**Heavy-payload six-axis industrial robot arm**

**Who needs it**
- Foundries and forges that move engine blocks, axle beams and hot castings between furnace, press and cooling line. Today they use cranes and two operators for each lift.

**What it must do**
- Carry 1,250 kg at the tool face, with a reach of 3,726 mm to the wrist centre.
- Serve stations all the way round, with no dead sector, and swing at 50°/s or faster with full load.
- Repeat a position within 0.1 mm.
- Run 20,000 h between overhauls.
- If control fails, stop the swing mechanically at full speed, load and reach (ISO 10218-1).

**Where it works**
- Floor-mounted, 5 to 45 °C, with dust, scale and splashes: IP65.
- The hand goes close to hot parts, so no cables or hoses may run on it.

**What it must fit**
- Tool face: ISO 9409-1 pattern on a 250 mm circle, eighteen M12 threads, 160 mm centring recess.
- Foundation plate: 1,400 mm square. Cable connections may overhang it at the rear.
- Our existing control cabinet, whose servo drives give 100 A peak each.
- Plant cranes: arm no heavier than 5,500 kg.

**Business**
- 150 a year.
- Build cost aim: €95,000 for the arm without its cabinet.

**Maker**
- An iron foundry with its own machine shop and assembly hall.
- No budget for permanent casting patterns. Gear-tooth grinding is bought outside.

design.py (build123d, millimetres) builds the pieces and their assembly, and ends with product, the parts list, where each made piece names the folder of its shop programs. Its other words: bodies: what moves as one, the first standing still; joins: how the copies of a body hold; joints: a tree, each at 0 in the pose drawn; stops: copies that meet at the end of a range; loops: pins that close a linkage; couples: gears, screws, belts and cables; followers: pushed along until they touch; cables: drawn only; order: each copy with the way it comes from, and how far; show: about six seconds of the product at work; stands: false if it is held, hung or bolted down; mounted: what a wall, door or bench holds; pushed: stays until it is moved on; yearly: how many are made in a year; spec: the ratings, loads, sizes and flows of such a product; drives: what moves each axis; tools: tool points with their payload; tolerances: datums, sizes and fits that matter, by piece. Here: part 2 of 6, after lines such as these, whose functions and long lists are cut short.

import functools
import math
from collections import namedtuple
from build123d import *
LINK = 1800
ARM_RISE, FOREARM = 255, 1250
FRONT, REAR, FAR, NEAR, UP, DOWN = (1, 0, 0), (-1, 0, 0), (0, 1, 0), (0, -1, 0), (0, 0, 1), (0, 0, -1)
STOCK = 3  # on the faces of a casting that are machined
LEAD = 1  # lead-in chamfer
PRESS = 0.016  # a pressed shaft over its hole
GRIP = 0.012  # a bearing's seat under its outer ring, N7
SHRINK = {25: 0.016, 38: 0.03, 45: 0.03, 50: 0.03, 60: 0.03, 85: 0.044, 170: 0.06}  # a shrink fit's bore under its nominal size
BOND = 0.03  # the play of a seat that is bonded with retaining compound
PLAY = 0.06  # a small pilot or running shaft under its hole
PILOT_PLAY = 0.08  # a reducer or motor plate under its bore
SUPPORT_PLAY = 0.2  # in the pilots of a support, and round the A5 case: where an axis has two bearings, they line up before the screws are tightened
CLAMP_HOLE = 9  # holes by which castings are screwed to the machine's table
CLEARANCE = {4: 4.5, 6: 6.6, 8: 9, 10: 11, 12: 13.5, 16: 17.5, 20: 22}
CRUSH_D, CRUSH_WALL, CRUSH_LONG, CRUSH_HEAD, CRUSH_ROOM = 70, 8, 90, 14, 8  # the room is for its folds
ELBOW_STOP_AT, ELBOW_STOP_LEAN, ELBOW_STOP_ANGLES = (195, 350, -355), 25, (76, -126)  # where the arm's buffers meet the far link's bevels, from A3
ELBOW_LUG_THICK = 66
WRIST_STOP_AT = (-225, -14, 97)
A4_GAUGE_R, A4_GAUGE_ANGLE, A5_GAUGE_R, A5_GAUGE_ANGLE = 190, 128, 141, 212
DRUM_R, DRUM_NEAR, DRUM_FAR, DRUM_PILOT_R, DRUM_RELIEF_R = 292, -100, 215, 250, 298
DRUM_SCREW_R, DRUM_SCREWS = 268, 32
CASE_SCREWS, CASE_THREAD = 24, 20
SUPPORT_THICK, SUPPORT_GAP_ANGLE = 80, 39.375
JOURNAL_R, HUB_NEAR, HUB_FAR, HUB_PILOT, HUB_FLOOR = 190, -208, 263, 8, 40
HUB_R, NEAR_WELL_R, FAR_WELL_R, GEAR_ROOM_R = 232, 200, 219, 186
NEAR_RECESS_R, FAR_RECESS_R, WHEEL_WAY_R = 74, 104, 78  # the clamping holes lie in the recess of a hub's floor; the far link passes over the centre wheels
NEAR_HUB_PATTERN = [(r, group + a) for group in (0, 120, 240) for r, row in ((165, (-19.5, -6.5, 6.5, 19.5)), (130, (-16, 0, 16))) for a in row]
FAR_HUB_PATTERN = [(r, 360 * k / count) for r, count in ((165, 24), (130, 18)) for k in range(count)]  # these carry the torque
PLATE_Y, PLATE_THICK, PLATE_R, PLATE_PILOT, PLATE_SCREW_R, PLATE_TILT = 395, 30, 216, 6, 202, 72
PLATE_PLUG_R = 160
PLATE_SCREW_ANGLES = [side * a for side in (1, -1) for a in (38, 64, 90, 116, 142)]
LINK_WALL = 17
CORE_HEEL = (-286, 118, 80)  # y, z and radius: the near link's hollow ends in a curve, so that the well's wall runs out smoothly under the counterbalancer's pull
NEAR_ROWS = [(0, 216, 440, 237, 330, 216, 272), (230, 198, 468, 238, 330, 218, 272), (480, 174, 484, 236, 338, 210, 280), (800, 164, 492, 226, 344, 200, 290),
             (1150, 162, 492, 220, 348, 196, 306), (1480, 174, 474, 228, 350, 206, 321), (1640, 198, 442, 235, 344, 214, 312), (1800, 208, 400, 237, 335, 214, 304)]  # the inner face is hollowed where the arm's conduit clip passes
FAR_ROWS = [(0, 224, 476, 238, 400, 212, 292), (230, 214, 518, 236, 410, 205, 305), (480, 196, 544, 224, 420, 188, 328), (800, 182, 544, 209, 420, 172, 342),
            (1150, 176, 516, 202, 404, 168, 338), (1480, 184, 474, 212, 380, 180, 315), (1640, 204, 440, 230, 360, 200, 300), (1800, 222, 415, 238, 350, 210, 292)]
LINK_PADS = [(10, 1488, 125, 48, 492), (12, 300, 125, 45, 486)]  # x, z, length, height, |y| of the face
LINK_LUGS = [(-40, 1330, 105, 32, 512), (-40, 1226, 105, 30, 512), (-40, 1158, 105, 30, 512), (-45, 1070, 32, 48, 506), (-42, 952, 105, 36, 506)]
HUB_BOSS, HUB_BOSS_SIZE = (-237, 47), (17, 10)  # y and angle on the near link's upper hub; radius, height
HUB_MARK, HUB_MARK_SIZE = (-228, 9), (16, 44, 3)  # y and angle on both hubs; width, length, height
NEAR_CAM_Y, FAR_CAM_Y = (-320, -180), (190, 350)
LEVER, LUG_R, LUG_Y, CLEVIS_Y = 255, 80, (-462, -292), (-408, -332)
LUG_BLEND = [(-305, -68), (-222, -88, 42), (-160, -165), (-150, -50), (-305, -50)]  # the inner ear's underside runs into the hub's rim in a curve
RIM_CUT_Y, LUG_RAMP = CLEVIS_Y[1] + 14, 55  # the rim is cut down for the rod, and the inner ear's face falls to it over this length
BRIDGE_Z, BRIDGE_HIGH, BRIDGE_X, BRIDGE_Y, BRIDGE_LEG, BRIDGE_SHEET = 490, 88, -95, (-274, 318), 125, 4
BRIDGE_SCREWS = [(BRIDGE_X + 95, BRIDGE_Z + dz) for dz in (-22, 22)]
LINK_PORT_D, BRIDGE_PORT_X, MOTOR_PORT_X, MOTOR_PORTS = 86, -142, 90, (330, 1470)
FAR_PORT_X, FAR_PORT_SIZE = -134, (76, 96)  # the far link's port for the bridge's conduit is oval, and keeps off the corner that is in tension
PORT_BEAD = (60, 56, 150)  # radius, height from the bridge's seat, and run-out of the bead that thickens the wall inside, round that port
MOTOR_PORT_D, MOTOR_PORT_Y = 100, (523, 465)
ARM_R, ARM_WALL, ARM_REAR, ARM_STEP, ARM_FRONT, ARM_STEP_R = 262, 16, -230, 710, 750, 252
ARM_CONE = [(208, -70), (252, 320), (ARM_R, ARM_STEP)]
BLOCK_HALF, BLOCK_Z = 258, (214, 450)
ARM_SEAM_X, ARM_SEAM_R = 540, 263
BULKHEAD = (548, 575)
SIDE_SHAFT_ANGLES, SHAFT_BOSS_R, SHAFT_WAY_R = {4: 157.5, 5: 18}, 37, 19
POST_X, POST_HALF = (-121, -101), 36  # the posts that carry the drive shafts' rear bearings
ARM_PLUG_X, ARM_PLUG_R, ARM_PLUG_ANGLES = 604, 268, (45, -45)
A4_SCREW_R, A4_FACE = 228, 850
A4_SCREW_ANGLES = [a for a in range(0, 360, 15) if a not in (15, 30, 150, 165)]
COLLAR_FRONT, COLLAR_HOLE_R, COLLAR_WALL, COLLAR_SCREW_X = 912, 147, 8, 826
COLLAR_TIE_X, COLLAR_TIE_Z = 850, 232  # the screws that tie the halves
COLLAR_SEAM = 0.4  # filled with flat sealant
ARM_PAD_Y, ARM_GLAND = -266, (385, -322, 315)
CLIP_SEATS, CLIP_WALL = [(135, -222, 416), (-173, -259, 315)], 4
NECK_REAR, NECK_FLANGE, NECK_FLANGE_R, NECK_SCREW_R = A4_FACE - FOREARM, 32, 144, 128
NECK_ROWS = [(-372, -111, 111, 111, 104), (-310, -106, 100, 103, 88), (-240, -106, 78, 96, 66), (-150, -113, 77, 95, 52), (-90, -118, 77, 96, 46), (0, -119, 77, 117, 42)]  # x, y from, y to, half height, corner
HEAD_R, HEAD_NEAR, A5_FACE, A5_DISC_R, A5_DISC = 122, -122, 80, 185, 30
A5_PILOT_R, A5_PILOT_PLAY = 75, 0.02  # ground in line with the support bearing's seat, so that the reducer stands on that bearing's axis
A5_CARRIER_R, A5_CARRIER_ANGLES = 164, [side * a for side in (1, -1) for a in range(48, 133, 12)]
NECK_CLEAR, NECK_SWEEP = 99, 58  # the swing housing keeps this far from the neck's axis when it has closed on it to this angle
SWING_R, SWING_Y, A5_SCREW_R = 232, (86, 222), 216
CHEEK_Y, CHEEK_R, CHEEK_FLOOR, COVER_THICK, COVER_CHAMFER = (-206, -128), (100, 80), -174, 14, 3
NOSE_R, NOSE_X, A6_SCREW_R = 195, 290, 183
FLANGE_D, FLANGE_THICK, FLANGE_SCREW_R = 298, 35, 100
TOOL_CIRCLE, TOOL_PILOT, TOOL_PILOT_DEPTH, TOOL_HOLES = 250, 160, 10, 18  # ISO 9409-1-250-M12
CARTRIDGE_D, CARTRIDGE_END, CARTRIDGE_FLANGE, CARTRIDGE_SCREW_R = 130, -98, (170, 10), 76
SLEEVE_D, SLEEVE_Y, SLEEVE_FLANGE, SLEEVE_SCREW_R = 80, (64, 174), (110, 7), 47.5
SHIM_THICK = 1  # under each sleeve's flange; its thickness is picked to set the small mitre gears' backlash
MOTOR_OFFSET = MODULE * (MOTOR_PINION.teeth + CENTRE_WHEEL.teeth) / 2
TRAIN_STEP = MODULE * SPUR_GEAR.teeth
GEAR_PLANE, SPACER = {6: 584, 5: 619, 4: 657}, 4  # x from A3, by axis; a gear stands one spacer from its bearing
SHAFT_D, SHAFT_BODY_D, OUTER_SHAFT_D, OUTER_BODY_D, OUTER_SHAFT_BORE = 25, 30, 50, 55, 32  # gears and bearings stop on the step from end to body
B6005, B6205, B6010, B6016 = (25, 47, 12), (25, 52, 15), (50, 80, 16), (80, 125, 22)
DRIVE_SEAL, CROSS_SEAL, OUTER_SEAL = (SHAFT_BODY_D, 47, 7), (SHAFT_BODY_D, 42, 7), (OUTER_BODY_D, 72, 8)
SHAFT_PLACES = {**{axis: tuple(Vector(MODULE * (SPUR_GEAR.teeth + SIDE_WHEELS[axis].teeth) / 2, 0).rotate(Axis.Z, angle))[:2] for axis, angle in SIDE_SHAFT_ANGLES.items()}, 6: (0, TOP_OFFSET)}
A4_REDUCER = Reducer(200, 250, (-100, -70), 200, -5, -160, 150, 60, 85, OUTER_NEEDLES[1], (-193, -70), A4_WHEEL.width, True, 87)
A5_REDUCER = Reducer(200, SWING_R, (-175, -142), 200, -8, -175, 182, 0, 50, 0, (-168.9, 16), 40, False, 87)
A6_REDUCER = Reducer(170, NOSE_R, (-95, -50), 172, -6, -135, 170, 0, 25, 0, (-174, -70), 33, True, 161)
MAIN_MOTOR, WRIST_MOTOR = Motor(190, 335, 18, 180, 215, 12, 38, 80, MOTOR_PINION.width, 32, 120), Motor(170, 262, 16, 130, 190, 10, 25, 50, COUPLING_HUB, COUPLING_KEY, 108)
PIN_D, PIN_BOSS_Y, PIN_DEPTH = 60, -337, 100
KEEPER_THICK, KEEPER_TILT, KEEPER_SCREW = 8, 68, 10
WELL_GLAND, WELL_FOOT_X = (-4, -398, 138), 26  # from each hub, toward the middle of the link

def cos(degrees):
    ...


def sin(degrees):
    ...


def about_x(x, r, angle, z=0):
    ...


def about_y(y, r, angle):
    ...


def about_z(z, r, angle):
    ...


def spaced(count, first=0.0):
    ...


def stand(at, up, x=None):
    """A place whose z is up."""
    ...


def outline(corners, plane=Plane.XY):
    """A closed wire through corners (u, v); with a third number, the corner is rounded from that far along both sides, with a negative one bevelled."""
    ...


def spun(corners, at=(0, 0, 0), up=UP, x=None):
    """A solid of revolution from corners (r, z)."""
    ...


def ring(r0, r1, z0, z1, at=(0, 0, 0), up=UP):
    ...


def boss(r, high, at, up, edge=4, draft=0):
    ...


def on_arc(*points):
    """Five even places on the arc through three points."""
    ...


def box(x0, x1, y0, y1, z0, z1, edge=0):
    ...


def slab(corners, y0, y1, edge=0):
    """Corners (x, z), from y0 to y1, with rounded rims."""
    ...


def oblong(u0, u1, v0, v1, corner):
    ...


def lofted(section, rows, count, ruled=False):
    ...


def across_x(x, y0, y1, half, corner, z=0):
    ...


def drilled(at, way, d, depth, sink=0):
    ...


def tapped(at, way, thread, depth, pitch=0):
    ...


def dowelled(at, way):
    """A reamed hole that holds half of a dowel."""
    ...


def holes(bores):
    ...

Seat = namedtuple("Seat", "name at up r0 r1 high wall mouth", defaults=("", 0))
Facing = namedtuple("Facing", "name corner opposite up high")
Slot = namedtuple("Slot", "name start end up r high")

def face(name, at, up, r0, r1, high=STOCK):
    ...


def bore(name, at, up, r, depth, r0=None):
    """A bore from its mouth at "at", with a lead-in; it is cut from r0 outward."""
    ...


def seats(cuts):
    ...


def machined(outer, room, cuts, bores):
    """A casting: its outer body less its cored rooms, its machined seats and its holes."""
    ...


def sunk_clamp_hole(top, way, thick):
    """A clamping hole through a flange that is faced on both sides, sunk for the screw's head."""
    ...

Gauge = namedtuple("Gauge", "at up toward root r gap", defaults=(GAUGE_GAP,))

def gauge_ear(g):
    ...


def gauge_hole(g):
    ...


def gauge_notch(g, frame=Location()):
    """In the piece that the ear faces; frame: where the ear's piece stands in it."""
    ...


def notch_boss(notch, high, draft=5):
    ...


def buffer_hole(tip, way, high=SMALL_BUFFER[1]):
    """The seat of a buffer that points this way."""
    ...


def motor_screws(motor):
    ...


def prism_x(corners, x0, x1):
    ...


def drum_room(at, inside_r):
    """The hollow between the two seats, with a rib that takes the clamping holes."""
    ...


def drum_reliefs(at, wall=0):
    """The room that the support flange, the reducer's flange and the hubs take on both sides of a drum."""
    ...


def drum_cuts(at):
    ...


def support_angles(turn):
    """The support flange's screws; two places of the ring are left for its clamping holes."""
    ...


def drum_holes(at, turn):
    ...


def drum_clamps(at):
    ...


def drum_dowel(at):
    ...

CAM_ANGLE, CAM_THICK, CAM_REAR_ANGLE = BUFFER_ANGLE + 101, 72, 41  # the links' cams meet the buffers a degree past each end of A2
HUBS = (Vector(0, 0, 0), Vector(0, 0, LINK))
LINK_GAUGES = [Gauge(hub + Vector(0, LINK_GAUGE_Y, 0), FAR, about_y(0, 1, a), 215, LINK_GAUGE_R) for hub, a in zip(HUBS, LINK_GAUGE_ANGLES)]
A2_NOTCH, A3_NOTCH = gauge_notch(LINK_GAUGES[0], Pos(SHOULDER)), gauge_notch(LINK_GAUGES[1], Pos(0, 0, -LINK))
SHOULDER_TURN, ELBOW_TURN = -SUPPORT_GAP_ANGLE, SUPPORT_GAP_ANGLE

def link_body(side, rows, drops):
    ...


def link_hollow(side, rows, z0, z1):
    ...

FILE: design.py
def stop_cam(y0, y1):
    """The cam that meets a shoulder buffer."""
    return Rot(0, -CAM_ANGLE, 0) * slab([(322, 0, 6), (416, 0, 6), (416, 40, 30), (370, CAM_THICK, 6), (322, CAM_THICK, 6)], y0, y1, 5)


def hub_pad(y0, y1):
    return slab([(205, 50), (246, 72, 5), (232, 132, 5), (195, 140)], y0, y1)


def hub_cuts(y, up, recess_r):
    """The pilot and face that meet a carrier or a support hub, and the floor that takes the screws' heads."""
    up, cuts = Vector(up), []
    for hub in HUBS:
        floor = hub + Vector(0, y, 0)
        cuts += [face("hub rim", floor + up * HUB_PILOT, up, JOURNAL_R - STOCK - 1, HUB_R + 2),
                 bore("hub pilot", floor + up * HUB_PILOT, up, JOURNAL_R, HUB_PILOT, 100),
                 Seat("hub floor", floor - up * HUB_FLOOR, -up, recess_r - 4, GEAR_ROOM_R - 2, STOCK, "outer")]
    return cuts


def hub_barrel(hub, y, up, high):
    return boss(HUB_R, high, hub + Vector(0, y, 0) + Vector(up) * (HUB_PILOT + STOCK - high), up, 0)


def hub_relief(hub, y, up):
    return spun([(0, -8), (104, -8, 4), (104, STOCK), (JOURNAL_R - STOCK, STOCK), (JOURNAL_R - STOCK, 30), (0, 30)], hub + Vector(0, y, 0), up)


def hub_holes(pattern, y, way):
    return [drilled(hub + about_y(y, r, a), way, CLEARANCE[20], HUB_FLOOR + 1) for hub in HUBS for r, a in pattern]


def hub_clamps(y, way, r):
    return [drilled(hub + about_y(y, r, a), way, CLAMP_HOLE, HUB_FLOOR) for hub in HUBS for a in (0, 180)]


def bridge_pad(y, up):
    y0, y1 = sorted((y, y - up[1] * 30))
    return slab(oblong(BRIDGE_X + 20, BRIDGE_X + BRIDGE_LEG + 8, BRIDGE_Z - 48, BRIDGE_Z + 48, 12), y0, y1, 3)


HUB_BOSS_HOLE = tapped(HUBS[1] + about_y(HUB_BOSS[0], HUB_R + HUB_BOSS_SIZE[1], HUB_BOSS[1]), -about_y(0, 1, HUB_BOSS[1]), 12, 18)


@functools.cache
def near_link_outer():
    with BuildPart() as link:
        lug = slab([(-150, -LUG_R), (-LEVER - LUG_R - 22, -LUG_R, 95), (-LEVER - 45, 80, 50), (-236, 225, 70), (-198, 500, 100), (-155, 650), (-130, 650), (-130, 240), (-150, 240)], *LUG_Y, 10)
        blend = slab(LUG_BLEND, CLEVIS_Y[1] - 12, LUG_Y[1] - 1, 8)
        pads = [slab(oblong(x - w / 2, x + w / 2, z - h / 2, z + h / 2, 5), -y, -440) for x, z, w, h, y in LINK_PADS]
        lugs = [slab(oblong(x - w / 2, x + w / 2, z - h / 2, z + h / 2, 14), -y, -470) for x, z, w, h, y in LINK_LUGS]
        add(link_body(-1, NEAR_ROWS, (44, 52)))
        add([*[hub_barrel(hub, HUB_NEAR, FAR, 135) for hub in HUBS], lug, blend, *pads, *lugs, bridge_pad(BRIDGE_Y[0], FAR), stop_cam(*NEAR_CAM_Y), hub_pad(-345, -300)])
        add(boss(HUB_BOSS_SIZE[0], HUB_BOSS_SIZE[1] + 4, HUB_BOSS_HOLE.at + HUB_BOSS_HOLE.way * (HUB_BOSS_SIZE[1] + 4), -HUB_BOSS_HOLE.way, 2, 1))
        (y, angle), (wide, long, high) = HUB_MARK, HUB_MARK_SIZE
        add([Pos(hub) * Rot(0, -angle, 0) * box(HUB_R - 6, HUB_R + high, y - wide / 2, y + wide / 2, -long / 2, long / 2, 1) for hub in HUBS])
    return link.part


@functools.cache
def near_link_room():
    floor, foot = HUB_NEAR - HUB_FLOOR - STOCK, -LUG_R - LUG_RAMP
    ramp = prism_x([(CLEVIS_Y[1] - 3, -LUG_R), (RIM_CUT_Y, foot, 25), (RIM_CUT_Y + 1, foot - LUG_RAMP), (LUG_Y[1], foot - LUG_RAMP), (LUG_Y[1], -LUG_R)], -300, -110)
    with BuildPart() as room:
        add(link_hollow(-1, NEAR_ROWS, 90, LINK - 90))
        add(prism_x([CORE_HEEL, (CORE_HEEL[0], LINK), (-520, LINK), (-520, CORE_HEEL[1])], -300, 300), mode=Mode.INTERSECT)
        add(box(-300, -168, -500, -250, 0, 215), mode=Mode.SUBTRACT)
        add([spun([(0, -10), (NEAR_RECESS_R, -10, 4), (NEAR_RECESS_R, 0), (NEAR_WELL_R - 6, 0, 8), (NEAR_WELL_R + 4, 270), (0, 270)], hub + Vector(0, floor, 0), NEAR, FRONT) for hub in HUBS])
        add([hub_relief(hub, HUB_NEAR, FAR) for hub in HUBS])
        add(slab([(-420, -130), (-150, -130), (-150, 60, 30), (-215, 125, 30), (-310, 190), (-420, 190)], *CLEVIS_Y, 6))
        add(slab([(-260, -LUG_R - 8), (-100, -LUG_R - 8), (-40, -150), (-66, -270), (-260, -270)], -520, RIM_CUT_Y, 6) - ramp)
        add(ring(0, LINK_PORT_D / 2, 0, 80, (BRIDGE_PORT_X, BRIDGE_Y[0] + 20, BRIDGE_Z), NEAR))
        add(ring(0, PIN_D / 2 + 3, LUG_Y[1], LUG_Y[1] + 24, (-LEVER, 0, 0), FAR))  # the drill runs out here
    return room.part


KEEPER_Y = LUG_Y[0] + KEEPER_THICK
KEEPER_PLACES = (-42, -13, 13, 42)
KEEPER_SCREWS = [about_y(0, r, KEEPER_TILT) for r in KEEPER_PLACES]
BRACKET_SCREWS = [(WELL_FOOT_X + dx, 102) for dx in (-22, 22)]
NEAR_LINK_CUTS = [*hub_cuts(HUB_NEAR, FAR, NEAR_RECESS_R),
                  Slot("keeper recess", *[Vector(-LEVER, KEEPER_Y, 0) + about_y(0, r, KEEPER_TILT) for r in (-24, 24)], Vector(NEAR), 38, KEEPER_THICK),
                  bore("pin bore", (-LEVER, KEEPER_Y, 0), NEAR, PIN_D / 2, LUG_Y[1] - KEEPER_Y + 2, 0)]
NEAR_LINK_CLAMPS = hub_clamps(HUB_NEAR, NEAR, NEAR_RECESS_R - 16)
NEAR_LINK_HOLES = [*hub_holes(NEAR_HUB_PATTERN, HUB_NEAR, NEAR),
                   *[tapped(Vector(-LEVER, KEEPER_Y, 0) + p, FAR, KEEPER_SCREW, 20) for p in KEEPER_SCREWS[::3]],
                   *[tapped((x, HUB_NEAR - HUB_FLOOR, z), FAR, 8, 18) for x, dz in BRACKET_SCREWS for z in (dz, LINK - dz)],
                   *[tapped((x, BRIDGE_Y[0], z), NEAR, 8, 15) for x, z in BRIDGE_SCREWS],
                   *[tapped((x + dx, -y, z), FAR, 8, 14) for x, z, w, h, y in LINK_PADS for dx in (-18, 18)],
                   *[tapped((x + dx, -y, z), FAR, 8, 14) for x, z, w, h, y in LINK_LUGS for dx in ((-36, 36) if w > 50 else (0,))], HUB_BOSS_HOLE]


def make_near_link():
    return machined(near_link_outer(), near_link_room(), NEAR_LINK_CUTS, NEAR_LINK_CLAMPS + NEAR_LINK_HOLES)


LINK_PLUG, LINK_BOSS = Vector(-150, 228, 345), Vector(-60, 274, LINK - 325)


@functools.cache
def far_link_outer():
    with BuildPart() as link:
        add(link_body(1, FAR_ROWS, (30, 12)))
        plug_boss = spun([(0, -115), (40, -115), (36, -55, 8), (25, -40, 8), (24, 0, 4), (0, 0)], LINK_PLUG, NEAR)
        inner_bosses = [boss(45, 62, LINK_BOSS + Vector(0, 62, 0), NEAR, 14), slab(oblong(-40, 55, LINK - 375, LINK - 275, 14), 300, 335)]
        add([*[hub_barrel(hub, HUB_FAR, NEAR, 85) for hub in HUBS], bridge_pad(BRIDGE_Y[1], NEAR), stop_cam(*FAR_CAM_Y), hub_pad(365, 410), plug_boss, *inner_bosses, *map(gauge_ear, LINK_GAUGES)])
    return link.part


def far_port():
    with BuildPart() as port:
        with BuildSketch(Plane((FAR_PORT_X, BRIDGE_Y[1], BRIDGE_Z), FRONT, FAR)):
            Ellipse(FAR_PORT_SIZE[0] / 2, FAR_PORT_SIZE[1] / 2)
        extrude(amount=PORT_BEAD[1] + 2)
    return port.part


@functools.cache
def far_link_room():
    floor, seat, rim = HUB_FAR + HUB_FLOOR + STOCK, PLATE_Y + STOCK, PLATE_Y + PLATE_PILOT
    port, (bead_r, bead_high, run_out) = far_port(), PORT_BEAD
    with BuildPart() as room:
        add(link_hollow(1, FAR_ROWS, 140, LINK - 140))
        add(boss(bead_r, bead_high, (FAR_PORT_X, BRIDGE_Y[1], BRIDGE_Z), FAR, 10, run_out), mode=Mode.SUBTRACT)
        add([ring(0, FAR_WELL_R + LINK_WALL + 2, 200, 600, hub, FAR) for hub in HUBS], mode=Mode.SUBTRACT)
        add([spun([(0, HUB_FAR - 20), (WHEEL_WAY_R, HUB_FAR - 20), (WHEEL_WAY_R, floor - 10), (FAR_RECESS_R, floor - 10, 4), (FAR_RECESS_R, floor), (GEAR_ROOM_R + 2, floor), (GEAR_ROOM_R + 2, seat),
                   (PLATE_R - STOCK, seat), (PLATE_R - STOCK, rim), (FAR_WELL_R + 1, rim), (FAR_WELL_R + 2, 570), (0, 570)], hub, FAR, FRONT) for hub in HUBS])
        add([hub_relief(hub, HUB_FAR, NEAR) for hub in HUBS])
        add(port)
        add([ring(0, MOTOR_PORT_D / 2, 410, 570, (MOTOR_PORT_X, 0, z), FAR) for z in MOTOR_PORTS])
    return room.part


FAR_LINK_CUTS = [*hub_cuts(HUB_FAR, NEAR, FAR_RECESS_R), *[Seat("motor plate seat", hub + Vector(0, PLATE_Y, 0), Vector(FAR), GEAR_ROOM_R, PLATE_R, PLATE_PILOT, "outer") for hub in HUBS]]
FAR_LINK_CLAMPS = hub_clamps(HUB_FAR, FAR, FAR_RECESS_R - 12)
FAR_LINK_HOLES = [*hub_holes(FAR_HUB_PATTERN, HUB_FAR, FAR),
                  *[tapped(hub + about_y(PLATE_Y, PLATE_SCREW_R, PLATE_TILT + a), NEAR, 8, 18) for hub in HUBS for a in PLATE_SCREW_ANGLES],
                  *[tapped((x, BRIDGE_Y[1], z), FAR, 8, 15) for x, z in BRIDGE_SCREWS],
                  tapped(LINK_PLUG, FAR, 14, 14, 1.5), *map(gauge_hole, LINK_GAUGES)]

FAR_LINK_DOWELS = [dowelled(hub + about_y(HUB_FAR, 175, 7.5), FAR) for hub in HUBS]


def make_far_link():
    return machined(far_link_outer(), far_link_room(), FAR_LINK_CUTS, FAR_LINK_CLAMPS + FAR_LINK_HOLES + FAR_LINK_DOWELS)


# ================================================================ arm housing, from A3
ARM_AXIS = Vector(0, 0, ARM_RISE)
ARM_BRACKET_SCREWS = [(ARM_GLAND[0] + dx, 243) for dx in (62, 102)]
ARM_PLUGS = [tapped(about_x(ARM_PLUG_X, ARM_PLUG_R, a, ARM_RISE), -about_x(0, 1, a), 20, 29, 1.5) for a in ARM_PLUG_ANGLES]
BEARING_FACE = {axis: x - SPACER for axis, x in GEAR_PLANE.items()}
ARM_PADS = [(215, 345, 528), (-160, -25, 522)]  # x from, x to, top


def elbow_stop(side, angle):
    """The lug and the seat of a buffer that meets the far link's front (1) or rear (-1) bevel at this angle of A3."""
    (x, y, z), way, turn = ELBOW_STOP_AT, Vector(-side * cos(ELBOW_STOP_LEAN), sin(ELBOW_STOP_LEAN), 0), Rot(0, -angle, 0)
    seat = buffer_hole((side * x, y, z), way)
    outer, inner = [seat.at + Vector(side * sin(ELBOW_STOP_LEAN), cos(ELBOW_STOP_LEAN), 0) * r for r in (34, -34)]
    corners = [(inner.X, inner.Y), (outer.X, outer.Y, 4), (outer.X + side * 40, outer.Y - 18, 20), (outer.X + side * 50, 190), (inner.X, 190)]
    lug = Solid.extrude(Face(outline(corners, Plane.XY.offset(z - ELBOW_LUG_THICK / 2))), Vector(0, 0, ELBOW_LUG_THICK))
    return turn * lug, seat._replace(at=(turn * Pos(seat.at)).position, way=(turn * Pos(seat.way)).position)


ELBOW_LUGS, ELBOW_BUFFERS = zip(*map(elbow_stop, (1, -1), ELBOW_STOP_ANGLES))


def arm_cone(wall=0):
    rear, middle, front = [(r - wall, x) for r, x in ARM_CONE]
    with BuildPart() as cone:
        with BuildSketch(Plane.XZ):
            with BuildLine():
                Polyline(on_arc(rear, middle, front)) if wall else ThreePointArc(rear, middle, front)
                Polyline(front, (0, front[1]), (0, rear[1]), rear)
            make_face()
        revolve(axis=Axis.Z)
    return stand(ARM_AXIS, FRONT, DOWN) * cone.part


def motor_block(wall=0):
    z0, z1 = BLOCK_Z
    rows = [(ARM_REAR - STOCK + 1.6 * wall, -BLOCK_HALF + wall, BLOCK_HALF - wall), (-40, -BLOCK_HALF + 3 + wall, BLOCK_HALF - 3 - wall), (250, -165 + wall, 165 - wall)]
    return lofted(lambda x, y0, y1: across_x(x, y0, y1, (z1 - z0) / 2 - wall, 42 - wall, (z0 + z1) / 2), rows, 7 if wall else 6, ruled=bool(wall))


@functools.cache
def arm_outer():
    with BuildPart() as arm:
        add([arm_cone(), boss(ARM_STEP_R, ARM_FRONT + STOCK - 690, ARM_AXIS + Vector(690, 0, 0), FRONT, 0)])
        add(motor_block())
        add(stand((0, 0, 0), FAR, REAR) * ring(0, DRUM_R - 3, DRUM_NEAR - STOCK, DRUM_FAR + STOCK))
        add(slab([(150, 100), (DRUM_R - 12, -50), (DRUM_R + 6, 12, 45), (400, 22), (400, 100)], DRUM_NEAR + 10, 120, 8))  # gusset under the forearm
        add(slab([(215, 215), (255, 140, 8), (335, 158, 8), (335, 240)], -245, -200, 4))
        add(drum_reliefs((0, 0, 0)), mode=Mode.SUBTRACT)
        add([slab([(x0, 430), (x1, 430), (x1, top - 28, 8), (x0 + 30, top, 8), (x0, top, 8)], -45, 45, 5) for x0, x1, top in ARM_PADS])
        add(slab(oblong(ARM_GLAND[0] + 35, ARM_GLAND[0] + 130, 215, 271, 8), ARM_PAD_Y, -240, 3))
        add([boss(14, 36, (-30, 100, -DRUM_R + 22), DOWN, -2), notch_boss(A3_NOTCH, 30), *ELBOW_LUGS, ring(240, ARM_SEAM_R, ARM_SEAM_X - 1.5, ARM_SEAM_X + 1.5, ARM_AXIS, FRONT)])
        add([boss(14, 24, (x, y + 24, z), NEAR, -2) for x, y, z in CLIP_SEATS])
        add([boss(19, 18, b.at + b.way * 18, -b.way, -2) for b in ARM_PLUGS])
    return arm.part


@functools.cache
def arm_room():
    r = A4_REDUCER.body - STOCK
    with BuildPart() as room:
        add([arm_cone(ARM_WALL), motor_block(ARM_WALL), *[box(x0 + 22, x1 - 22, -25, 25, 400, top - 48, 8) for x0, x1, top in ARM_PADS]])
        add(box(BULKHEAD[0], 900, -300, 300, -100, 600), mode=Mode.SUBTRACT)
        add(drum_reliefs((0, 0, 0), 12), mode=Mode.SUBTRACT)
        add(ring(0, DRUM_R - 1, -300, 300, (0, 0, 0), FAR), mode=Mode.SUBTRACT)
        add(spun([(0, BULKHEAD[1]), (244, BULKHEAD[1], -10), (244, 696, -6), (r, 700), (r, 790), (0, 790)], ARM_AXIS, FRONT, DOWN))
        add([box(*POST_X, y - POST_HALF, y + POST_HALF, 200, 500) for y, _ in SHAFT_PLACES.values()], mode=Mode.SUBTRACT)
        for axis, (y, z) in SHAFT_PLACES.items():
            at, behind = ARM_AXIS + Vector(0, y, z), BEARING_FACE[axis] - B6205[2]
            if axis != 6:
                add(ring(0, 51, 650, 790, at, FRONT))  # lets the pinion in
            add(ring(0, SHAFT_BOSS_R, BULKHEAD[1] - 5, BEARING_FACE[axis], at, FRONT), mode=Mode.SUBTRACT)  # carries the bearing up to the pinion
            pilot, seat = WRIST_MOTOR.pilot / 2 - STOCK, B6205[1] / 2 - STOCK - 1
            add(spun([(0, ARM_REAR - 40), (pilot, ARM_REAR - 40), (pilot, ARM_REAR + 50), (SHAFT_WAY_R, ARM_REAR + 50), (SHAFT_WAY_R, behind), (seat, behind + STOCK), (seat, behind + 25), (0, behind + 25)], at, FRONT))
        add(drum_room((0, 0, 0), 272))
    return room.part


WRIST_MOTOR_AT = {axis: ARM_AXIS + Vector(ARM_REAR, y, z) for axis, (y, z) in SHAFT_PLACES.items()}

ARM_CUTS = [*drum_cuts((0, 0, 0)),
            face("A4 face", ARM_AXIS + Vector(ARM_FRONT, 0, 0), FRONT, A4_REDUCER.body - STOCK - 1, ARM_STEP_R + 2),
            bore("A4 reducer pilot", ARM_AXIS + Vector(ARM_FRONT, 0, 0), FRONT, A4_REDUCER.body, 54),
            *[cut for axis, (y, z) in SHAFT_PLACES.items() for cut in (
                bore("drive shaft bearing seat", ARM_AXIS + Vector(BEARING_FACE[axis], y, z), FRONT, (B6205[1] + BOND) / 2, B6205[2], SHAFT_WAY_R - 2),
                bore("drive shaft seal seat", ARM_AXIS + Vector(BEARING_FACE[axis] - B6205[2], y, z), FRONT, DRIVE_SEAL[1] / 2, DRIVE_SEAL[2] + 2, SHAFT_WAY_R - 2),
                bore("rear bearing seat", ARM_AXIS + Vector(POST_X[0], y, z), REAR, (B6005[1] - GRIP) / 2, B6005[2] + 1, SHAFT_WAY_R - 2))],
            Facing("wrist motor face", (ARM_REAR, -BLOCK_HALF - 2, BLOCK_Z[0] - 2), (ARM_REAR, BLOCK_HALF + 2, BLOCK_Z[1] + 2), REAR, STOCK),
            *[bore("wrist motor pilot", at, REAR, WRIST_MOTOR.pilot / 2, 25) for at in WRIST_MOTOR_AT.values()]]
ARM_CLAMP_LINES = [(-87, 416), (87, 416), (-87, 312), (87, 312)]
ARM_REAR_CLAMPS, BULKHEAD_CLAMPS = [[drilled((x, y, z), way, CLAMP_HOLE, 30) for y, z in ARM_CLAMP_LINES] for x, way in ((ARM_REAR, FRONT), (BULKHEAD[1], REAR))]
ARM_CLAMPS = [*drum_clamps((0, 0, 0)), *[drilled((ARM_REAR - STOCK, y, z), FRONT, 22, STOCK + 10) for y, z in ARM_CLAMP_LINES], *ARM_REAR_CLAMPS, *BULKHEAD_CLAMPS]
ARM_HOLES = [*drum_holes((0, 0, 0), ELBOW_TURN),
             *[tapped(about_x(ARM_FRONT, A4_SCREW_R, a, ARM_RISE), REAR, 16, 34) for a in A4_SCREW_ANGLES],
             *[tapped(at + Vector(0, p.X, p.Y), FRONT, 10, 26) for at in WRIST_MOTOR_AT.values() for p in motor_screws(WRIST_MOTOR)],
             *[tapped((x, ARM_PAD_Y, z), FAR, 8, 15) for x, z in ARM_BRACKET_SCREWS],
             *[tapped(p, FAR, 8, 12) for p in CLIP_SEATS], *ARM_PLUGS, *ELBOW_BUFFERS, A3_NOTCH,
             *[tapped((x0 + 18, y, top), DOWN, 10, 18) for x0, x1, top in ARM_PADS for y in (-25, 25)]]

ARM_DOWELS = [drum_dowel((0, 0, 0)), dowelled(about_x(ARM_FRONT, A4_SCREW_R, 97.5, ARM_RISE), REAR)]


def make_arm_housing():
    return machined(arm_outer(), arm_room(), ARM_CUTS, ARM_CLAMPS + ARM_HOLES + ARM_DOWELS)


def collar_shell(wall=0):
    r, front = ARM_R + 1 - wall, COLLAR_FRONT - wall
    return spun([(0, ARM_STEP + 2 - wall), (r, ARM_STEP + 2 - wall), (r - 1, 868 - wall * 0.6, 24 - wall / 2), (COLLAR_HOLE_R + 12, front, 10), (0, front)], (0, 0, 0), FRONT, FAR)


@functools.cache
def collar_outer():
    return collar_shell() & box(600, 1000, -300, -COLLAR_SEAM / 2, -300, 300)


@functools.cache
def collar_room():
    with BuildPart() as room:
        add([collar_shell(COLLAR_WALL), ring(0, COLLAR_HOLE_R, 800, 930, (0, 0, 0), FRONT)])
        add([ring(0, 14, -5, 230 if side > 0 else 40, (COLLAR_TIE_X, 0, side * COLLAR_TIE_Z), NEAR) for side in (1, -1)], mode=Mode.SUBTRACT)
        add([box(COLLAR_TIE_X, 930, -60, 5, side * COLLAR_TIE_Z - 6, side * COLLAR_TIE_Z + 6) for side in (1, -1)], mode=Mode.SUBTRACT)
        add(slab(oblong(COLLAR_SCREW_X - 26, COLLAR_SCREW_X + 34, -24, 24, 23), -270, -A4_REDUCER.front_r), mode=Mode.SUBTRACT)
        add(ring(0, 8, 22, 230, (COLLAR_TIE_X, 0, COLLAR_TIE_Z), NEAR))
        add(slab(oblong(COLLAR_SCREW_X - 18, COLLAR_SCREW_X + 26, -15, 15, 14), -280, -A4_REDUCER.front_r - 44))
        add(ring(0, A4_GAUGE_R + 24, A4_FACE - 3, A4_FACE + 18, (0, 0, 0), FRONT))  # the gauge's ear turns here
        add(ring(0, 12, COLLAR_TIE_X, 930, about_x(0, A4_GAUGE_R, A4_GAUGE_ANGLE), FRONT))  # lets the mastering tool in
        add(box(600, 1000, -300, 0.5, -300, 300), mode=Mode.INTERSECT)
    return room.part


COLLAR_HOLES = [drilled((COLLAR_TIE_X, 0, COLLAR_TIE_Z), NEAR, CLEARANCE[8], 23), tapped((COLLAR_TIE_X, 0, -COLLAR_TIE_Z), NEAR, 8, 22),
                drilled((COLLAR_SCREW_X, -A4_REDUCER.front_r - 44, 0), FAR, CLEARANCE[16], 46)]


def make_collar_half():
    return machined(collar_outer(), collar_room(), [], COLLAR_HOLES)


# ================================================================ wrist, from its centre
NECK_SCREW_ANGLES = spaced(20, 9)
NECK_SEAT_D = 26  # spot faces under the heads of the neck screws
NECK_PLUG = Vector(-180, -115, -34)
A4_GAUGE = Gauge((NECK_REAR + 1, 0, 0), FRONT, about_x(0, 1, A4_GAUGE_ANGLE), 125, A4_GAUGE_R, 1 - A4_REDUCER.front)
A5_GAUGE = Gauge((0, CHEEK_Y[1], 0), NEAR, about_y(0, 1, A5_GAUGE_ANGLE), 85, A5_GAUGE_R)
A5_NOTCH = gauge_notch(A5_GAUGE)
WRIST_PADS = [tapped((*WRIST_STOP_AT[:2], side * WRIST_STOP_AT[2]), (0, 0, -side), 8, 12) for side in (1, -1)]


@functools.cache
def wrist_body_outer():
    with BuildPart() as body:
        add(lofted(across_x, NECK_ROWS, 12))
        add(boss(NECK_FLANGE_R, NECK_FLANGE + 2 * STOCK, (NECK_REAR - STOCK, 0, 0), FRONT, 0))
        add(spun([(0, HEAD_NEAR - STOCK), (76, HEAD_NEAR - STOCK), (78, HEAD_NEAR + 1), (HEAD_R, HEAD_NEAR + 1, 40), (HEAD_R, 38, 8), (HEAD_R + 18, A5_FACE - A5_DISC - STOCK), (A5_DISC_R, A5_FACE - A5_DISC - STOCK), (A5_DISC_R, A5_FACE + STOCK), (0, A5_FACE + STOCK)], (0, 0, 0), FAR, FRONT))
        add([boss(18, 40, NECK_PLUG + Vector(0, 40, 0), NEAR, 3), gauge_ear(A4_GAUGE), notch_boss(A5_NOTCH, 60, 1), *[boss(17, 20, b.at + b.way * 20, -b.way, -1) for b in WRIST_PADS]])
    return body.part


@functools.cache
def wrist_body_room():
    r = CARTRIDGE_D / 2
    with BuildPart() as room:
        add(spun([(0, NECK_REAR - 40), (r - STOCK, NECK_REAR - 40), (r - STOCK, NECK_REAR + 40), (86, NECK_REAR + 62, 10), (76, -290, 10), (r + 2, -255, 10), (r + 2, -150), (r - STOCK, -145), (r - STOCK, CARTRIDGE_END), (r + 2, CARTRIDGE_END + 4), (r + 2, -40), (0, -40)], (0, 0, 0), FRONT, DOWN))
        add(spun([(0, HEAD_NEAR - 40), (59, HEAD_NEAR - 40), (59, HEAD_NEAR + 19), (45, HEAD_NEAR + 19), (45, -76), (88, -74, 20), (88, 56, 10), (72, 58), (72, A5_FACE + 40), (0, A5_FACE + 40)], (0, 0, 0), FAR, FRONT))
        add([spun([(0, -205), (25, -205, 20), (25, -45, 20), (0, -45)], (0, -66, z), FRONT) for z in (-48, 48)])  # oil ways past the cartridge
    return room.part


WRIST_BODY_CUTS = [face("A5 carrier face", (0, A5_FACE, 0), FAR, 70, A5_DISC_R + 2),
                   bore("A5 carrier pilot", (0, A5_FACE, 0), FAR, A5_PILOT_R, 24),
                   face("near face", (0, HEAD_NEAR, 0), NEAR, 57, 80),
                   bore("support bearing seat", (0, HEAD_NEAR, 0), NEAR, (125 - GRIP) / 2, 22, 43),
                   bore("seal seat", (0, HEAD_NEAR + 22, 0), NEAR, 50, 12, 43),
                   *[Seat("screw seat", about_y(A5_FACE - A5_DISC, A5_CARRIER_R, a), Vector(NEAR), 0, 13.5, STOCK, "outer") for a in A5_CARRIER_ANGLES],
                   *[Seat("spot face", about_x(NECK_REAR + NECK_FLANGE, NECK_SCREW_R, a), Vector(FRONT), 0, NECK_SEAT_D / 2, STOCK, "outer") for a in NECK_SCREW_ANGLES],
                   face("A4 carrier face", (NECK_REAR, 0, 0), REAR, CARTRIDGE_D / 2 - STOCK - 1, NECK_FLANGE_R + 2),
                   bore("cartridge seat", (NECK_REAR, 0, 0), REAR, CARTRIDGE_D / 2, 46),
                   Seat("cartridge land", Vector(CARTRIDGE_END + 4, 0, 0), Vector(REAR), CARTRIDGE_D / 2 - STOCK - 1, CARTRIDGE_D / 2, 56, "outer")]
WRIST_BODY_CLAMPS = [b for a in (-140, -24, 24, 140) for b in sunk_clamp_hole(about_y(A5_FACE, A5_CARRIER_R, a), NEAR, A5_DISC)]
WRIST_BODY_HOLES = [*[drilled(about_x(NECK_REAR, NECK_SCREW_R, a), FRONT, CLEARANCE[16], NECK_FLANGE + STOCK + 1) for a in NECK_SCREW_ANGLES],
                    *[drilled(about_y(A5_FACE, A5_CARRIER_R, a), NEAR, CLEARANCE[16], A5_DISC + 1) for a in A5_CARRIER_ANGLES],
                    *[tapped(about_x(NECK_REAR, CARTRIDGE_SCREW_R, a), FRONT, 6, 13) for a in spaced(4, 45)],
                    tapped(NECK_PLUG, FAR, 20, 34, 1.5), gauge_hole(A4_GAUGE), A5_NOTCH, *WRIST_PADS]

WRIST_BODY_DOWELS = [dowelled((NECK_REAR, 0, NECK_SCREW_R), FRONT), dowelled((A5_CARRIER_R, A5_FACE, 0), NEAR)]


def make_wrist_body():
    return machined(wrist_body_outer(), wrist_body_room(), WRIST_BODY_CUTS, WRIST_BODY_CLAMPS + WRIST_BODY_HOLES + WRIST_BODY_DOWELS)


CHEEK_LEAN = math.degrees(math.acos((CHEEK_R[0] - CHEEK_R[1]) / (2 * TRAIN_STEP)))


def cheek_face(inset, y):
    """The oval round the spur train."""
    with BuildSketch(Plane.XZ.offset(-y)) as oval:
        (r0, r1), span, lean = [r - inset for r in CHEEK_R], 2 * TRAIN_STEP, CHEEK_LEAN
        with BuildLine():
            ThreePointArc((r0 * cos(lean), r0 * sin(lean)), (-r0, 0), (r0 * cos(lean), -r0 * sin(lean)))
            ThreePointArc((span + r1 * cos(lean), -r1 * sin(lean)), (span + r1, 0), (span + r1 * cos(lean), r1 * sin(lean)))
            for side in (1, -1):
                Line((r0 * cos(lean), side * r0 * sin(lean)), (span + r1 * cos(lean), side * r1 * sin(lean)))
        make_face()
    return oval.sketch.face()


COVER_SCREWS = [(x, side * z) for x, z in ((-80, 34), (-42, 76), (28, 84), (98, 76), (168, 68), (236, 37)) for side in (1, -1)]
NOSE_CONE = [(88, 168), (NOSE_R, 246)]  # r, x
SLEEVE_OUTSIDE = SLEEVE_D - BOND  # it slides into the A5 support bearing, whose inner ring nothing backs, and is bonded there
SLEEVE_SEAT = -SLEEVE_Y[1] + SLEEVE_FLANGE[1] + SHIM_THICK
SLEEVE_SCREW_ANGLES = spaced(4, 45)


@functools.cache
def swing_outer():
    y0, y1 = SWING_Y
    with BuildPart() as swing:
        add(spun([(0, NOSE_CONE[0][1]), (*NOSE_CONE[0], 20), (*NOSE_CONE[1], 40), (NOSE_R, NOSE_X + STOCK), (0, NOSE_X + STOCK)], (0, 0, 0), FRONT, FAR))
        add(lofted(across_x, [(70, -203, -131, 84, 14), (140, -201, -90, 86, 26), (195, -196, -10, 128, 70), (250, -184, 90, 172, 130)], 8))
        add(boss(55, 150, (2 * TRAIN_STEP, -150, 0), FAR, 20))
        add(Solid.extrude(cheek_face(0, CHEEK_Y[0] - STOCK), Vector(0, CHEEK_Y[1] - CHEEK_Y[0] + STOCK + 1, 0)))
        add(spun([(0, y0), (SWING_R, y0, 7), (SWING_R, y1 + STOCK), (0, y1 + STOCK)], (0, 0, 0), FAR, REAR))
        add(slab([(95, -207), (275, -122, 12), (275, 122, 12), (95, 207)], y0 + 1, 150, 6))
        add([boss(15, 66, (240, -176, -25), DOWN, 3), gauge_ear(A5_GAUGE)])
        nose, spread = NECK_CLEAR / sin(NECK_SWEEP), about_y(0, 400, NECK_SWEEP)
        add(slab([(-300, -spread.Z), (nose + spread.X, -spread.Z), (nose, 0), (nose + spread.X, spread.Z), (-300, spread.Z)], CHEEK_Y[1], y0), mode=Mode.SUBTRACT)
        add([ring(0, HEAD_R + 3, CHEEK_Y[1], y0, (0, 0, 0), FAR), ring(0, A5_DISC_R + 5, 30, y0, (0, 0, 0), FAR)], mode=Mode.SUBTRACT)
    return swing.part


@functools.cache
def swing_room():
    x, r = 2 * TRAIN_STEP, A6_REDUCER.body - STOCK
    with BuildPart() as room:
        add(spun([(0, 205), (95, 205, 15), (r, 246, 8), (r, NOSE_X + 40), (0, NOSE_X + 40)], (0, 0, 0), FRONT, FAR))
        add([ring(0, SWING_R - 12, 70, 260, (0, 0, 0), FAR), ring(0, SLEEVE_D / 2 + 12, -220, -70, (x, 0, 0), FAR)], mode=Mode.SUBTRACT)
        add([ring(0, SLEEVE_D / 2 - STOCK, -200, -60, (x, 0, 0), FAR), spun([(0, -70), (44, -70), (44, -16, 8), (0, -16)], (x, 0, 0), FAR)])
        add([ring(0, 44, 203, 240, (0, 0, 0), FRONT), *[spun([(0, 178), (21, 178, 16), (21, 244), (0, 244)], (0, y, z), FRONT) for y, z in ((-134, -78), (-134, 78))]])
        add(Solid.extrude(cheek_face(22, CHEEK_FLOOR), Vector(0, -70, 0)))
        add([ring(0, SLEEVE_D / 2 - STOCK, -200, CHEEK_Y[1] + 30, (0, 0, 0), FAR), ring(0, A5_REDUCER.body - STOCK, 60, 260, (0, 0, 0), FAR)])
    return room.part


A5_SCREW_ANGLES, A6_SCREW_ANGLES = spaced(24, 7.5), spaced(32, 180 / 32)
SWING_CUTS = [face("A5 face", (0, SWING_Y[1], 0), FAR, A5_REDUCER.body - STOCK - 1, SWING_R + 2),
              bore("A5 reducer bore", (0, SWING_Y[1], 0), FAR, A5_REDUCER.body + SUPPORT_PLAY / 2, SWING_Y[1] - SWING_Y[0] + 1, A5_REDUCER.body - STOCK - 1),
              Facing("cover face", (-CHEEK_R[0] - 2, CHEEK_Y[0], -CHEEK_R[0] - 2), (2 * TRAIN_STEP + CHEEK_R[1] + 2, CHEEK_Y[0], CHEEK_R[0] + 2), NEAR, STOCK),
              bore("idler pin bore", (TRAIN_STEP, CHEEK_FLOOR, 0), NEAR, (SHAFT_D - 2 * SHRINK[SHAFT_D]) / 2, 36, 0),
              *[Seat("sleeve flange seat", Vector(x, SLEEVE_SEAT, 0), Vector(NEAR), 35, SLEEVE_FLANGE[0] / 2 + 0.5, SLEEVE_SEAT - CHEEK_FLOOR, "outer") for x in (0, 2 * TRAIN_STEP)],
              *[bore("sleeve bore", (x, SLEEVE_SEAT, 0), NEAR, (SLEEVE_OUTSIDE + PLAY / 2) / 2, depth) for x, depth in ((0, 40), (2 * TRAIN_STEP, 97))],
              face("A6 face", (NOSE_X, 0, 0), FRONT, A6_REDUCER.body - STOCK - 1, NOSE_R + 2),
              bore("A6 reducer bore", (NOSE_X, 0, 0), FRONT, A6_REDUCER.body, 42, 149)]
SWING_CLAMPS = [drilled((105, CHEEK_FLOOR, z), FAR, CLAMP_HOLE, 50) for z in (-46, 46)]


def nose_plug(angle):
    (r0, x0), (r1, x1) = NOSE_CONE
    return tapped(about_x((x0 + x1) / 2, (r0 + r1) / 2, angle), about_x(r1 - r0, x0 - x1, angle).normalized(), 14, 26, 1.5)


# The spur train and the A6 mitre pair each have an oil room with one plug, which drains it when A4 turns it down
SWING_PLUGS = [tapped(about_y(-190, CHEEK_R[0], CHEEK_LEAN) + about_y(0, 50, CHEEK_LEAN - 90), -about_y(0, 1, CHEEK_LEAN), 14, 26, 1.5), nose_plug(75)]
SWING_HOLES = [*[tapped(about_y(SWING_Y[1], A5_SCREW_R, a), NEAR, 12, 26) for a in A5_SCREW_ANGLES],
               *[tapped(about_x(NOSE_X, A6_SCREW_R, a), REAR, 10, 18) for a in A6_SCREW_ANGLES],
               *[tapped((x, CHEEK_Y[0], z), FAR, 6, 15) for x, z in COVER_SCREWS],
               *[tapped(Vector(x, 0, 0) + about_y(SLEEVE_SEAT, SLEEVE_SCREW_R, a), FAR, 6, 14) for x in (0, 2 * TRAIN_STEP) for a in SLEEVE_SCREW_ANGLES], *SWING_PLUGS, gauge_hole(A5_GAUGE)]
SWING_DOWELS = [dowelled((A5_SCREW_R, SWING_Y[1], 0), NEAR), dowelled((NOSE_X, A6_SCREW_R, 0), REAR)]


def make_swing_housing():
    return machined(swing_outer(), swing_room(), SWING_CUTS, SWING_CLAMPS + SWING_HOLES + SWING_DOWELS)


def make_gear_cover():
    with BuildPart() as cover:
        add(Solid.extrude(cheek_face(0, CHEEK_Y[0]), Vector(0, -COVER_THICK, 0)))
        chamfer(cover.faces().sort_by(Axis.Y)[0].edges(), COVER_CHAMFER)
        add(holes(GEAR_COVER_HOLES), mode=Mode.SUBTRACT)
    return cover.part


COUNTERSINK, COVER_DIMPLE = 13.6, 2  # for M6; the cover's screws lie this far under its face
GEAR_COVER_HOLES = [drilled((x, CHEEK_Y[0] - COVER_THICK, z), FAR, CLEARANCE[6], COVER_THICK + 1, COUNTERSINK + 2 * COVER_DIMPLE) for x, z in COVER_SCREWS]


# ================================================================ turned pieces
# The outside and the bore of a turned piece as corners (r, z), each from its low end to its high end; threads as (male, d, pitch, from, to).
Turned = namedtuple("Turned", "outside inside threads", defaults=((), ()))


def plain(d, z0, z1, lead=LEAD):
    """A diameter from z0 to z1 with both ends chamfered; a negative lead opens a bore."""
    return [(d / 2 - lead, z0), (d / 2, z0 + abs(lead)), (d / 2, z1 - abs(lead)), (d / 2 - lead, z1)]


def turned(shape, *cuts):
    inside = list(shape.inside) or [(0, shape.outside[0][1]), (0, shape.outside[-1][1])]
    with BuildPart() as piece:
        with BuildSketch(Plane.XZ):
            Polygon(*shape.outside, *inside[::-1], align=None)
        revolve(axis=Axis.Z)
        if cuts:
            add(list(cuts), mode=Mode.SUBTRACT)
    return piece.part


FLANGE_SCREW_ANGLES = spaced(12, 5)
TOOL_FLANGE = Turned(plain(FLANGE_D, 0, FLANGE_THICK), [(0, 0), (0, FLANGE_THICK - TOOL_PILOT_DEPTH), (TOOL_PILOT / 2, FLANGE_THICK - TOOL_PILOT_DEPTH), (TOOL_PILOT / 2, FLANGE_THICK - LEAD), (TOOL_PILOT / 2 + LEAD, FLANGE_THICK)])
TOOL_PIN = drilled(about_z(FLANGE_THICK, TOOL_CIRCLE / 2, 90), DOWN, 12, 16)
TOOL_FLANGE_HOLES = [*[tapped(about_z(FLANGE_THICK, TOOL_CIRCLE / 2, a), DOWN, 12, 22) for a in spaced(TOOL_HOLES)], *[tapped(about_z(0, FLANGE_SCREW_R, a), UP, 16, 23) for a in FLANGE_SCREW_ANGLES]]
FLANGE_DOWELS = [dowelled((0, -130, 0), UP)]


def make_tool_flange():
    return turned(TOOL_FLANGE, *holes([*TOOL_FLANGE_HOLES, TOOL_PIN, *FLANGE_DOWELS]))


# ---------------------------------------------------------------- the support of A2 and A3, along z toward the near link
# Two tapered roller bearings, matched back to back, take the counterbalancer's overhung pull. Their pressure centres lie 146 apart: the outer row carries 200 kN with the links upright
# and 230 kN with them level, of a rated 510. Cones and cups are each clamped to a shoulder. Grease goes in at a nipple on the flange's rim, through both rows, and out past the inner seal's lip.
SUPPORT_BEARING, CUP_INSET, CONE_RIB_R = (240, 320, 120), 12, 130
SUPPORT_SEAL, INNER_SEAL = (2 * JOURNAL_R, 420, 20), (280, 310, 15)
SUPPORT_SPIGOT, SUPPORT_SHOULDER, SUPPORT_LIP, SUPPORT_WEB, SUPPORT_WEB_R = 14, 40, 8, 10, 196  # the spigot's depth under the flange's seat; heights of the shoulder over the seat, the lip over the shoulder and the web over the seat; the web's radius round the hub
NIP = 0.3  # each ring stands this far out of its seat, for its clamp ring to bear on
BEARING_FROM = SUPPORT_SHOULDER + CUP_INSET - SUPPORT_BEARING[2]
CUP_SEAT_END = BEARING_FROM + CUP_INSET + NIP
HUB_SHOULDER, HUB_RELIEF, HUB_BORE_R, HUB_WEB = SUPPORT_SHOULDER + CUP_INSET - (DRUM_NEAR - HUB_NEAR), 4, 86, (-54, -34)
HUB_END, HUB_PARTING, HUB_LAND = HUB_SHOULDER - SUPPORT_BEARING[2] + NIP, HUB_SHOULDER + HUB_RELIEF + STOCK, 2 - HUB_SHOULDER
Clamp = namedtuple("Clamp", "inside outside thick screw_r screw")
OUTER_CLAMP, INNER_CLAMP, CLAMP_ANGLES = Clamp(INNER_SEAL[1] / 2, 186, 30, 173, 8), Clamp(HUB_BORE_R, INNER_SEAL[0] / 2, 20, 103, 12), spaced(12, 15)
GREASE_Z, GREASE_ANGLE = 53, 13.5 * 360 / DRUM_SCREWS


def support_flange_outer():
    barrel, end, web, spigot = OUTER_CLAMP.outside, CUP_SEAT_END - STOCK, SUPPORT_WEB, DRUM_PILOT_R - 8
    return spun([(0, end), (barrel, end), (barrel + 3, web, 18), (spigot - 2, web, 8), (spigot, -SUPPORT_SPIGOT - STOCK), (DRUM_PILOT_R + STOCK, -SUPPORT_SPIGOT - STOCK), (DRUM_PILOT_R + STOCK + 0.5, -STOCK),
                 (DRUM_R - 0.5, -STOCK), (DRUM_R, web), (DRUM_R - 2, SUPPORT_THICK + STOCK), (0, SUPPORT_THICK + STOCK)])


def support_flange_room():
    seat, seal, lip, floor = SUPPORT_BEARING[1] / 2 - STOCK, SUPPORT_SEAL[1] / 2 - STOCK, SUPPORT_SHOULDER + SUPPORT_LIP, SUPPORT_THICK - SUPPORT_SEAL[2] + STOCK
    return spun([(0, BEARING_FROM - 15), (seat, BEARING_FROM - 15), (seat, SUPPORT_SHOULDER - STOCK), (seat - STOCK, SUPPORT_SHOULDER - STOCK), (seat - STOCK, lip), (SUPPORT_WEB_R, lip), (SUPPORT_WEB_R, floor),
                 (seal, floor), (seal, floor + 47), (0, floor + 47)])


SUPPORT_FLANGE_CUTS = [face("clamp face", (0, 0, CUP_SEAT_END), DOWN, SUPPORT_BEARING[1] / 2 - STOCK - 1, OUTER_CLAMP.outside + 2),
                       bore("bearing seat", (0, 0, CUP_SEAT_END), DOWN, (SUPPORT_BEARING[1] - GRIP) / 2, SUPPORT_SHOULDER - CUP_SEAT_END, SUPPORT_BEARING[1] / 2 - 2 * STOCK - 1),
                       face("spigot end", (0, 0, -SUPPORT_SPIGOT), DOWN, DRUM_PILOT_R - 10, DRUM_PILOT_R + STOCK + 2),
                       Seat("seat face and spigot", Vector(0, 0, 0), Vector(DOWN), DRUM_PILOT_R - SUPPORT_PLAY / 2, DRUM_R + 2, SUPPORT_SPIGOT, "inner", SUPPORT_SPIGOT),
                       face("screw face", (0, 0, SUPPORT_THICK), UP, SUPPORT_SEAL[1] / 2 - STOCK - 1, DRUM_R),
                       bore("seal seat", (0, 0, SUPPORT_THICK), UP, SUPPORT_SEAL[1] / 2, SUPPORT_SEAL[2], SUPPORT_WEB_R - 2)]
SUPPORT_FLANGE_CLAMPS = [b for a in (0, 180) for b in sunk_clamp_hole(about_z(SUPPORT_THICK, DRUM_SCREW_R, a), DOWN, SUPPORT_THICK)]
SUPPORT_FLANGE_HOLES = [drilled(about_z(SUPPORT_THICK, DRUM_SCREW_R, a), DOWN, CLEARANCE[CASE_THREAD], SUPPORT_THICK + 1) for a in support_angles(0)]
OUTER_CLAMP_HOLES = [tapped(about_z(CUP_SEAT_END, OUTER_CLAMP.screw_r, a), UP, OUTER_CLAMP.screw, 18) for a in CLAMP_ANGLES]
GREASE_WAY = tapped(about_z(GREASE_Z, DRUM_R - 1, GREASE_ANGLE), -about_z(0, 1, GREASE_ANGLE), 8, 9, 1)._replace(depth=DRUM_R - SUPPORT_WEB_R + 1)


def make_support_flange():
    return machined(support_flange_outer(), support_flange_room(), SUPPORT_FLANGE_CUTS, [*SUPPORT_FLANGE_CLAMPS, *SUPPORT_FLANGE_HOLES, *OUTER_CLAMP_HOLES, GREASE_WAY])


def support_hub_outer():
    journal, land, shoulder, under = SUPPORT_BEARING[0] / 2 + STOCK, JOURNAL_R + STOCK, HUB_SHOULDER - STOCK, HUB_SHOULDER + HUB_RELIEF
    return spun([(0, HUB_END - STOCK), (journal, HUB_END - STOCK), (journal + 2.5, shoulder), (CONE_RIB_R, shoulder), (CONE_RIB_R + 1, under), (land + 1, under), (land + 1.5, HUB_PARTING), (land, STOCK), (0, STOCK)])


def support_hub_room():
    return [spun([(0, HUB_END - 25), (HUB_BORE_R + 1, HUB_END - 25), (HUB_BORE_R, HUB_WEB[0], 20), (0, HUB_WEB[0])]), spun([(0, HUB_WEB[1]), (104, HUB_WEB[1], 10), (106, 25), (0, 25)])]


SUPPORT_HUB_CUTS = [face("link face", (0, 0, 0), UP, 103, JOURNAL_R + STOCK + 2),
                    Seat("pilot and seal land", Vector(0, 0, -HUB_LAND), Vector(UP), JOURNAL_R - SUPPORT_PLAY / 2, JOURNAL_R + STOCK + 3, HUB_LAND, "inner", HUB_LAND),
                    face("clamp face", (0, 0, HUB_END), DOWN, HUB_BORE_R - 1, SUPPORT_BEARING[0] / 2 + STOCK + 2),
                    Seat("bearing journal", Vector(0, 0, HUB_SHOULDER), Vector(DOWN), (SUPPORT_BEARING[0] + PRESS) / 2, CONE_RIB_R + 2, HUB_SHOULDER - HUB_END, "inner", HUB_SHOULDER - HUB_END)]
SUPPORT_HUB_CLAMPS = [drilled(about_z(HUB_WEB[1], 55, a), DOWN, CLAMP_HOLE, 22) for a in spaced(4)]
SUPPORT_HUB_HOLES = [tapped(about_z(0, r, a), DOWN, 20, 33) for r, a in NEAR_HUB_PATTERN]
INNER_CLAMP_HOLES = [tapped(about_z(HUB_END, INNER_CLAMP.screw_r, a), UP, INNER_CLAMP.screw, 24) for a in CLAMP_ANGLES]


def make_support_hub():
    return machined(support_hub_outer(), support_hub_room(), SUPPORT_HUB_CUTS, SUPPORT_HUB_CLAMPS + SUPPORT_HUB_HOLES + INNER_CLAMP_HOLES)


# Both clamp rings have their screws' heads at z = 0. The inner seal sits in the outer ring and runs on the inner one, whose nose keeps it off the cage.
def clamp_ring_holes(clamp):
    return [drilled(about_z(0, clamp.screw_r, a), UP, CLEARANCE[clamp.screw], clamp.thick + 1) for a in CLAMP_ANGLES]


OUTER_CLAMP_BORE = bore("seal seat", (0, 0, 0), DOWN, OUTER_CLAMP.inside, OUTER_CLAMP.thick + 0.5, 0)
INNER_CLAMP_RING = Turned([*plain(2 * INNER_CLAMP.outside, 0, INNER_CLAMP.thick - STOCK), (CONE_RIB_R, INNER_CLAMP.thick - STOCK), (CONE_RIB_R, INNER_CLAMP.thick)], plain(2 * INNER_CLAMP.inside, 0, INNER_CLAMP.thick, -LEAD))


def make_outer_clamp_ring():
    with BuildPart() as clamp:
        with BuildSketch():
            Circle(OUTER_CLAMP.outside)
        extrude(amount=OUTER_CLAMP.thick)
        add(seats([OUTER_CLAMP_BORE]) + holes(clamp_ring_holes(OUTER_CLAMP)), mode=Mode.SUBTRACT)
    return clamp.part


def make_inner_clamp_ring():
    return turned(INNER_CLAMP_RING, *holes(clamp_ring_holes(INNER_CLAMP)))


def flat_ring(inside, outside, thick, screw_r, angles, screw):
    with BuildPart() as plate:
        with BuildSketch():
            Circle(outside)
            Circle(inside, mode=Mode.SUBTRACT)
            with PolarLocations(screw_r, len(angles), angles[0]):
                Circle(CLEARANCE[screw] / 2, mode=Mode.SUBTRACT)
        extrude(amount=thick)
    return plate.part


SHIM = (SLEEVE_D / 2 + 0.5, SLEEVE_FLANGE[0] / 2 - 0.5, SHIM_THICK, SLEEVE_SCREW_R, SLEEVE_SCREW_ANGLES, 6)


def make_sleeve_shim():
    return flat_ring(*SHIM)


# A crush sleeve of the A1 stop stands on its open end
CRUSH_SCREW_SEAT = CRUSH_LONG - 9
CRUSH_SLEEVE = Turned(plain(CRUSH_D, 0, CRUSH_LONG), [(CRUSH_D / 2 - CRUSH_WALL, 0), (CRUSH_D / 2 - CRUSH_WALL, CRUSH_LONG - CRUSH_HEAD), (CLEARANCE[8] / 2, CRUSH_LONG - CRUSH_HEAD), (CLEARANCE[8] / 2, CRUSH_SCREW_SEAT),
                                                      (7.5, CRUSH_SCREW_SEAT), (7.5, CRUSH_LONG)])


def make_crush_sleeve():
    return turned(CRUSH_SLEEVE)


PLATE_MOTORS = [Vector(side * MOTOR_OFFSET, 0, PLATE_THICK) for side in (1, -1)]
PLATE_CUTS = [cut for at in PLATE_MOTORS for cut in (bore("motor pilot", at, UP, MAIN_MOTOR.pilot / 2, 5, 0), bore("pinion hole", at - Vector(0, 0, 5), UP, 44, PLATE_THICK - 4.5, 0))]
PLATE_PLUGS = [tapped((0, side * PLATE_PLUG_R, PLATE_THICK), DOWN, 20, PLATE_THICK + 4, 1.5) for side in (1, -1)]
PLATE_HOLES = [*PLATE_PLUGS, *[drilled(about_z(PLATE_THICK, PLATE_SCREW_R, a), DOWN, CLEARANCE[8], PLATE_THICK + 1) for a in PLATE_SCREW_ANGLES], *[tapped(at + p, DOWN, 12, PLATE_THICK + 4) for at in PLATE_MOTORS for p in motor_screws(MAIN_MOTOR)]]


def make_motor_plate():
    with BuildPart() as plate:
        with BuildSketch():
            Circle(PLATE_R - PILOT_PLAY / 2)
        extrude(amount=PLATE_THICK)
        chamfer(plate.faces().sort_by(Axis.Z)[0].edges(), LEAD)
        add(seats(PLATE_CUTS) + holes(PLATE_HOLES), mode=Mode.SUBTRACT)
    return plate.part
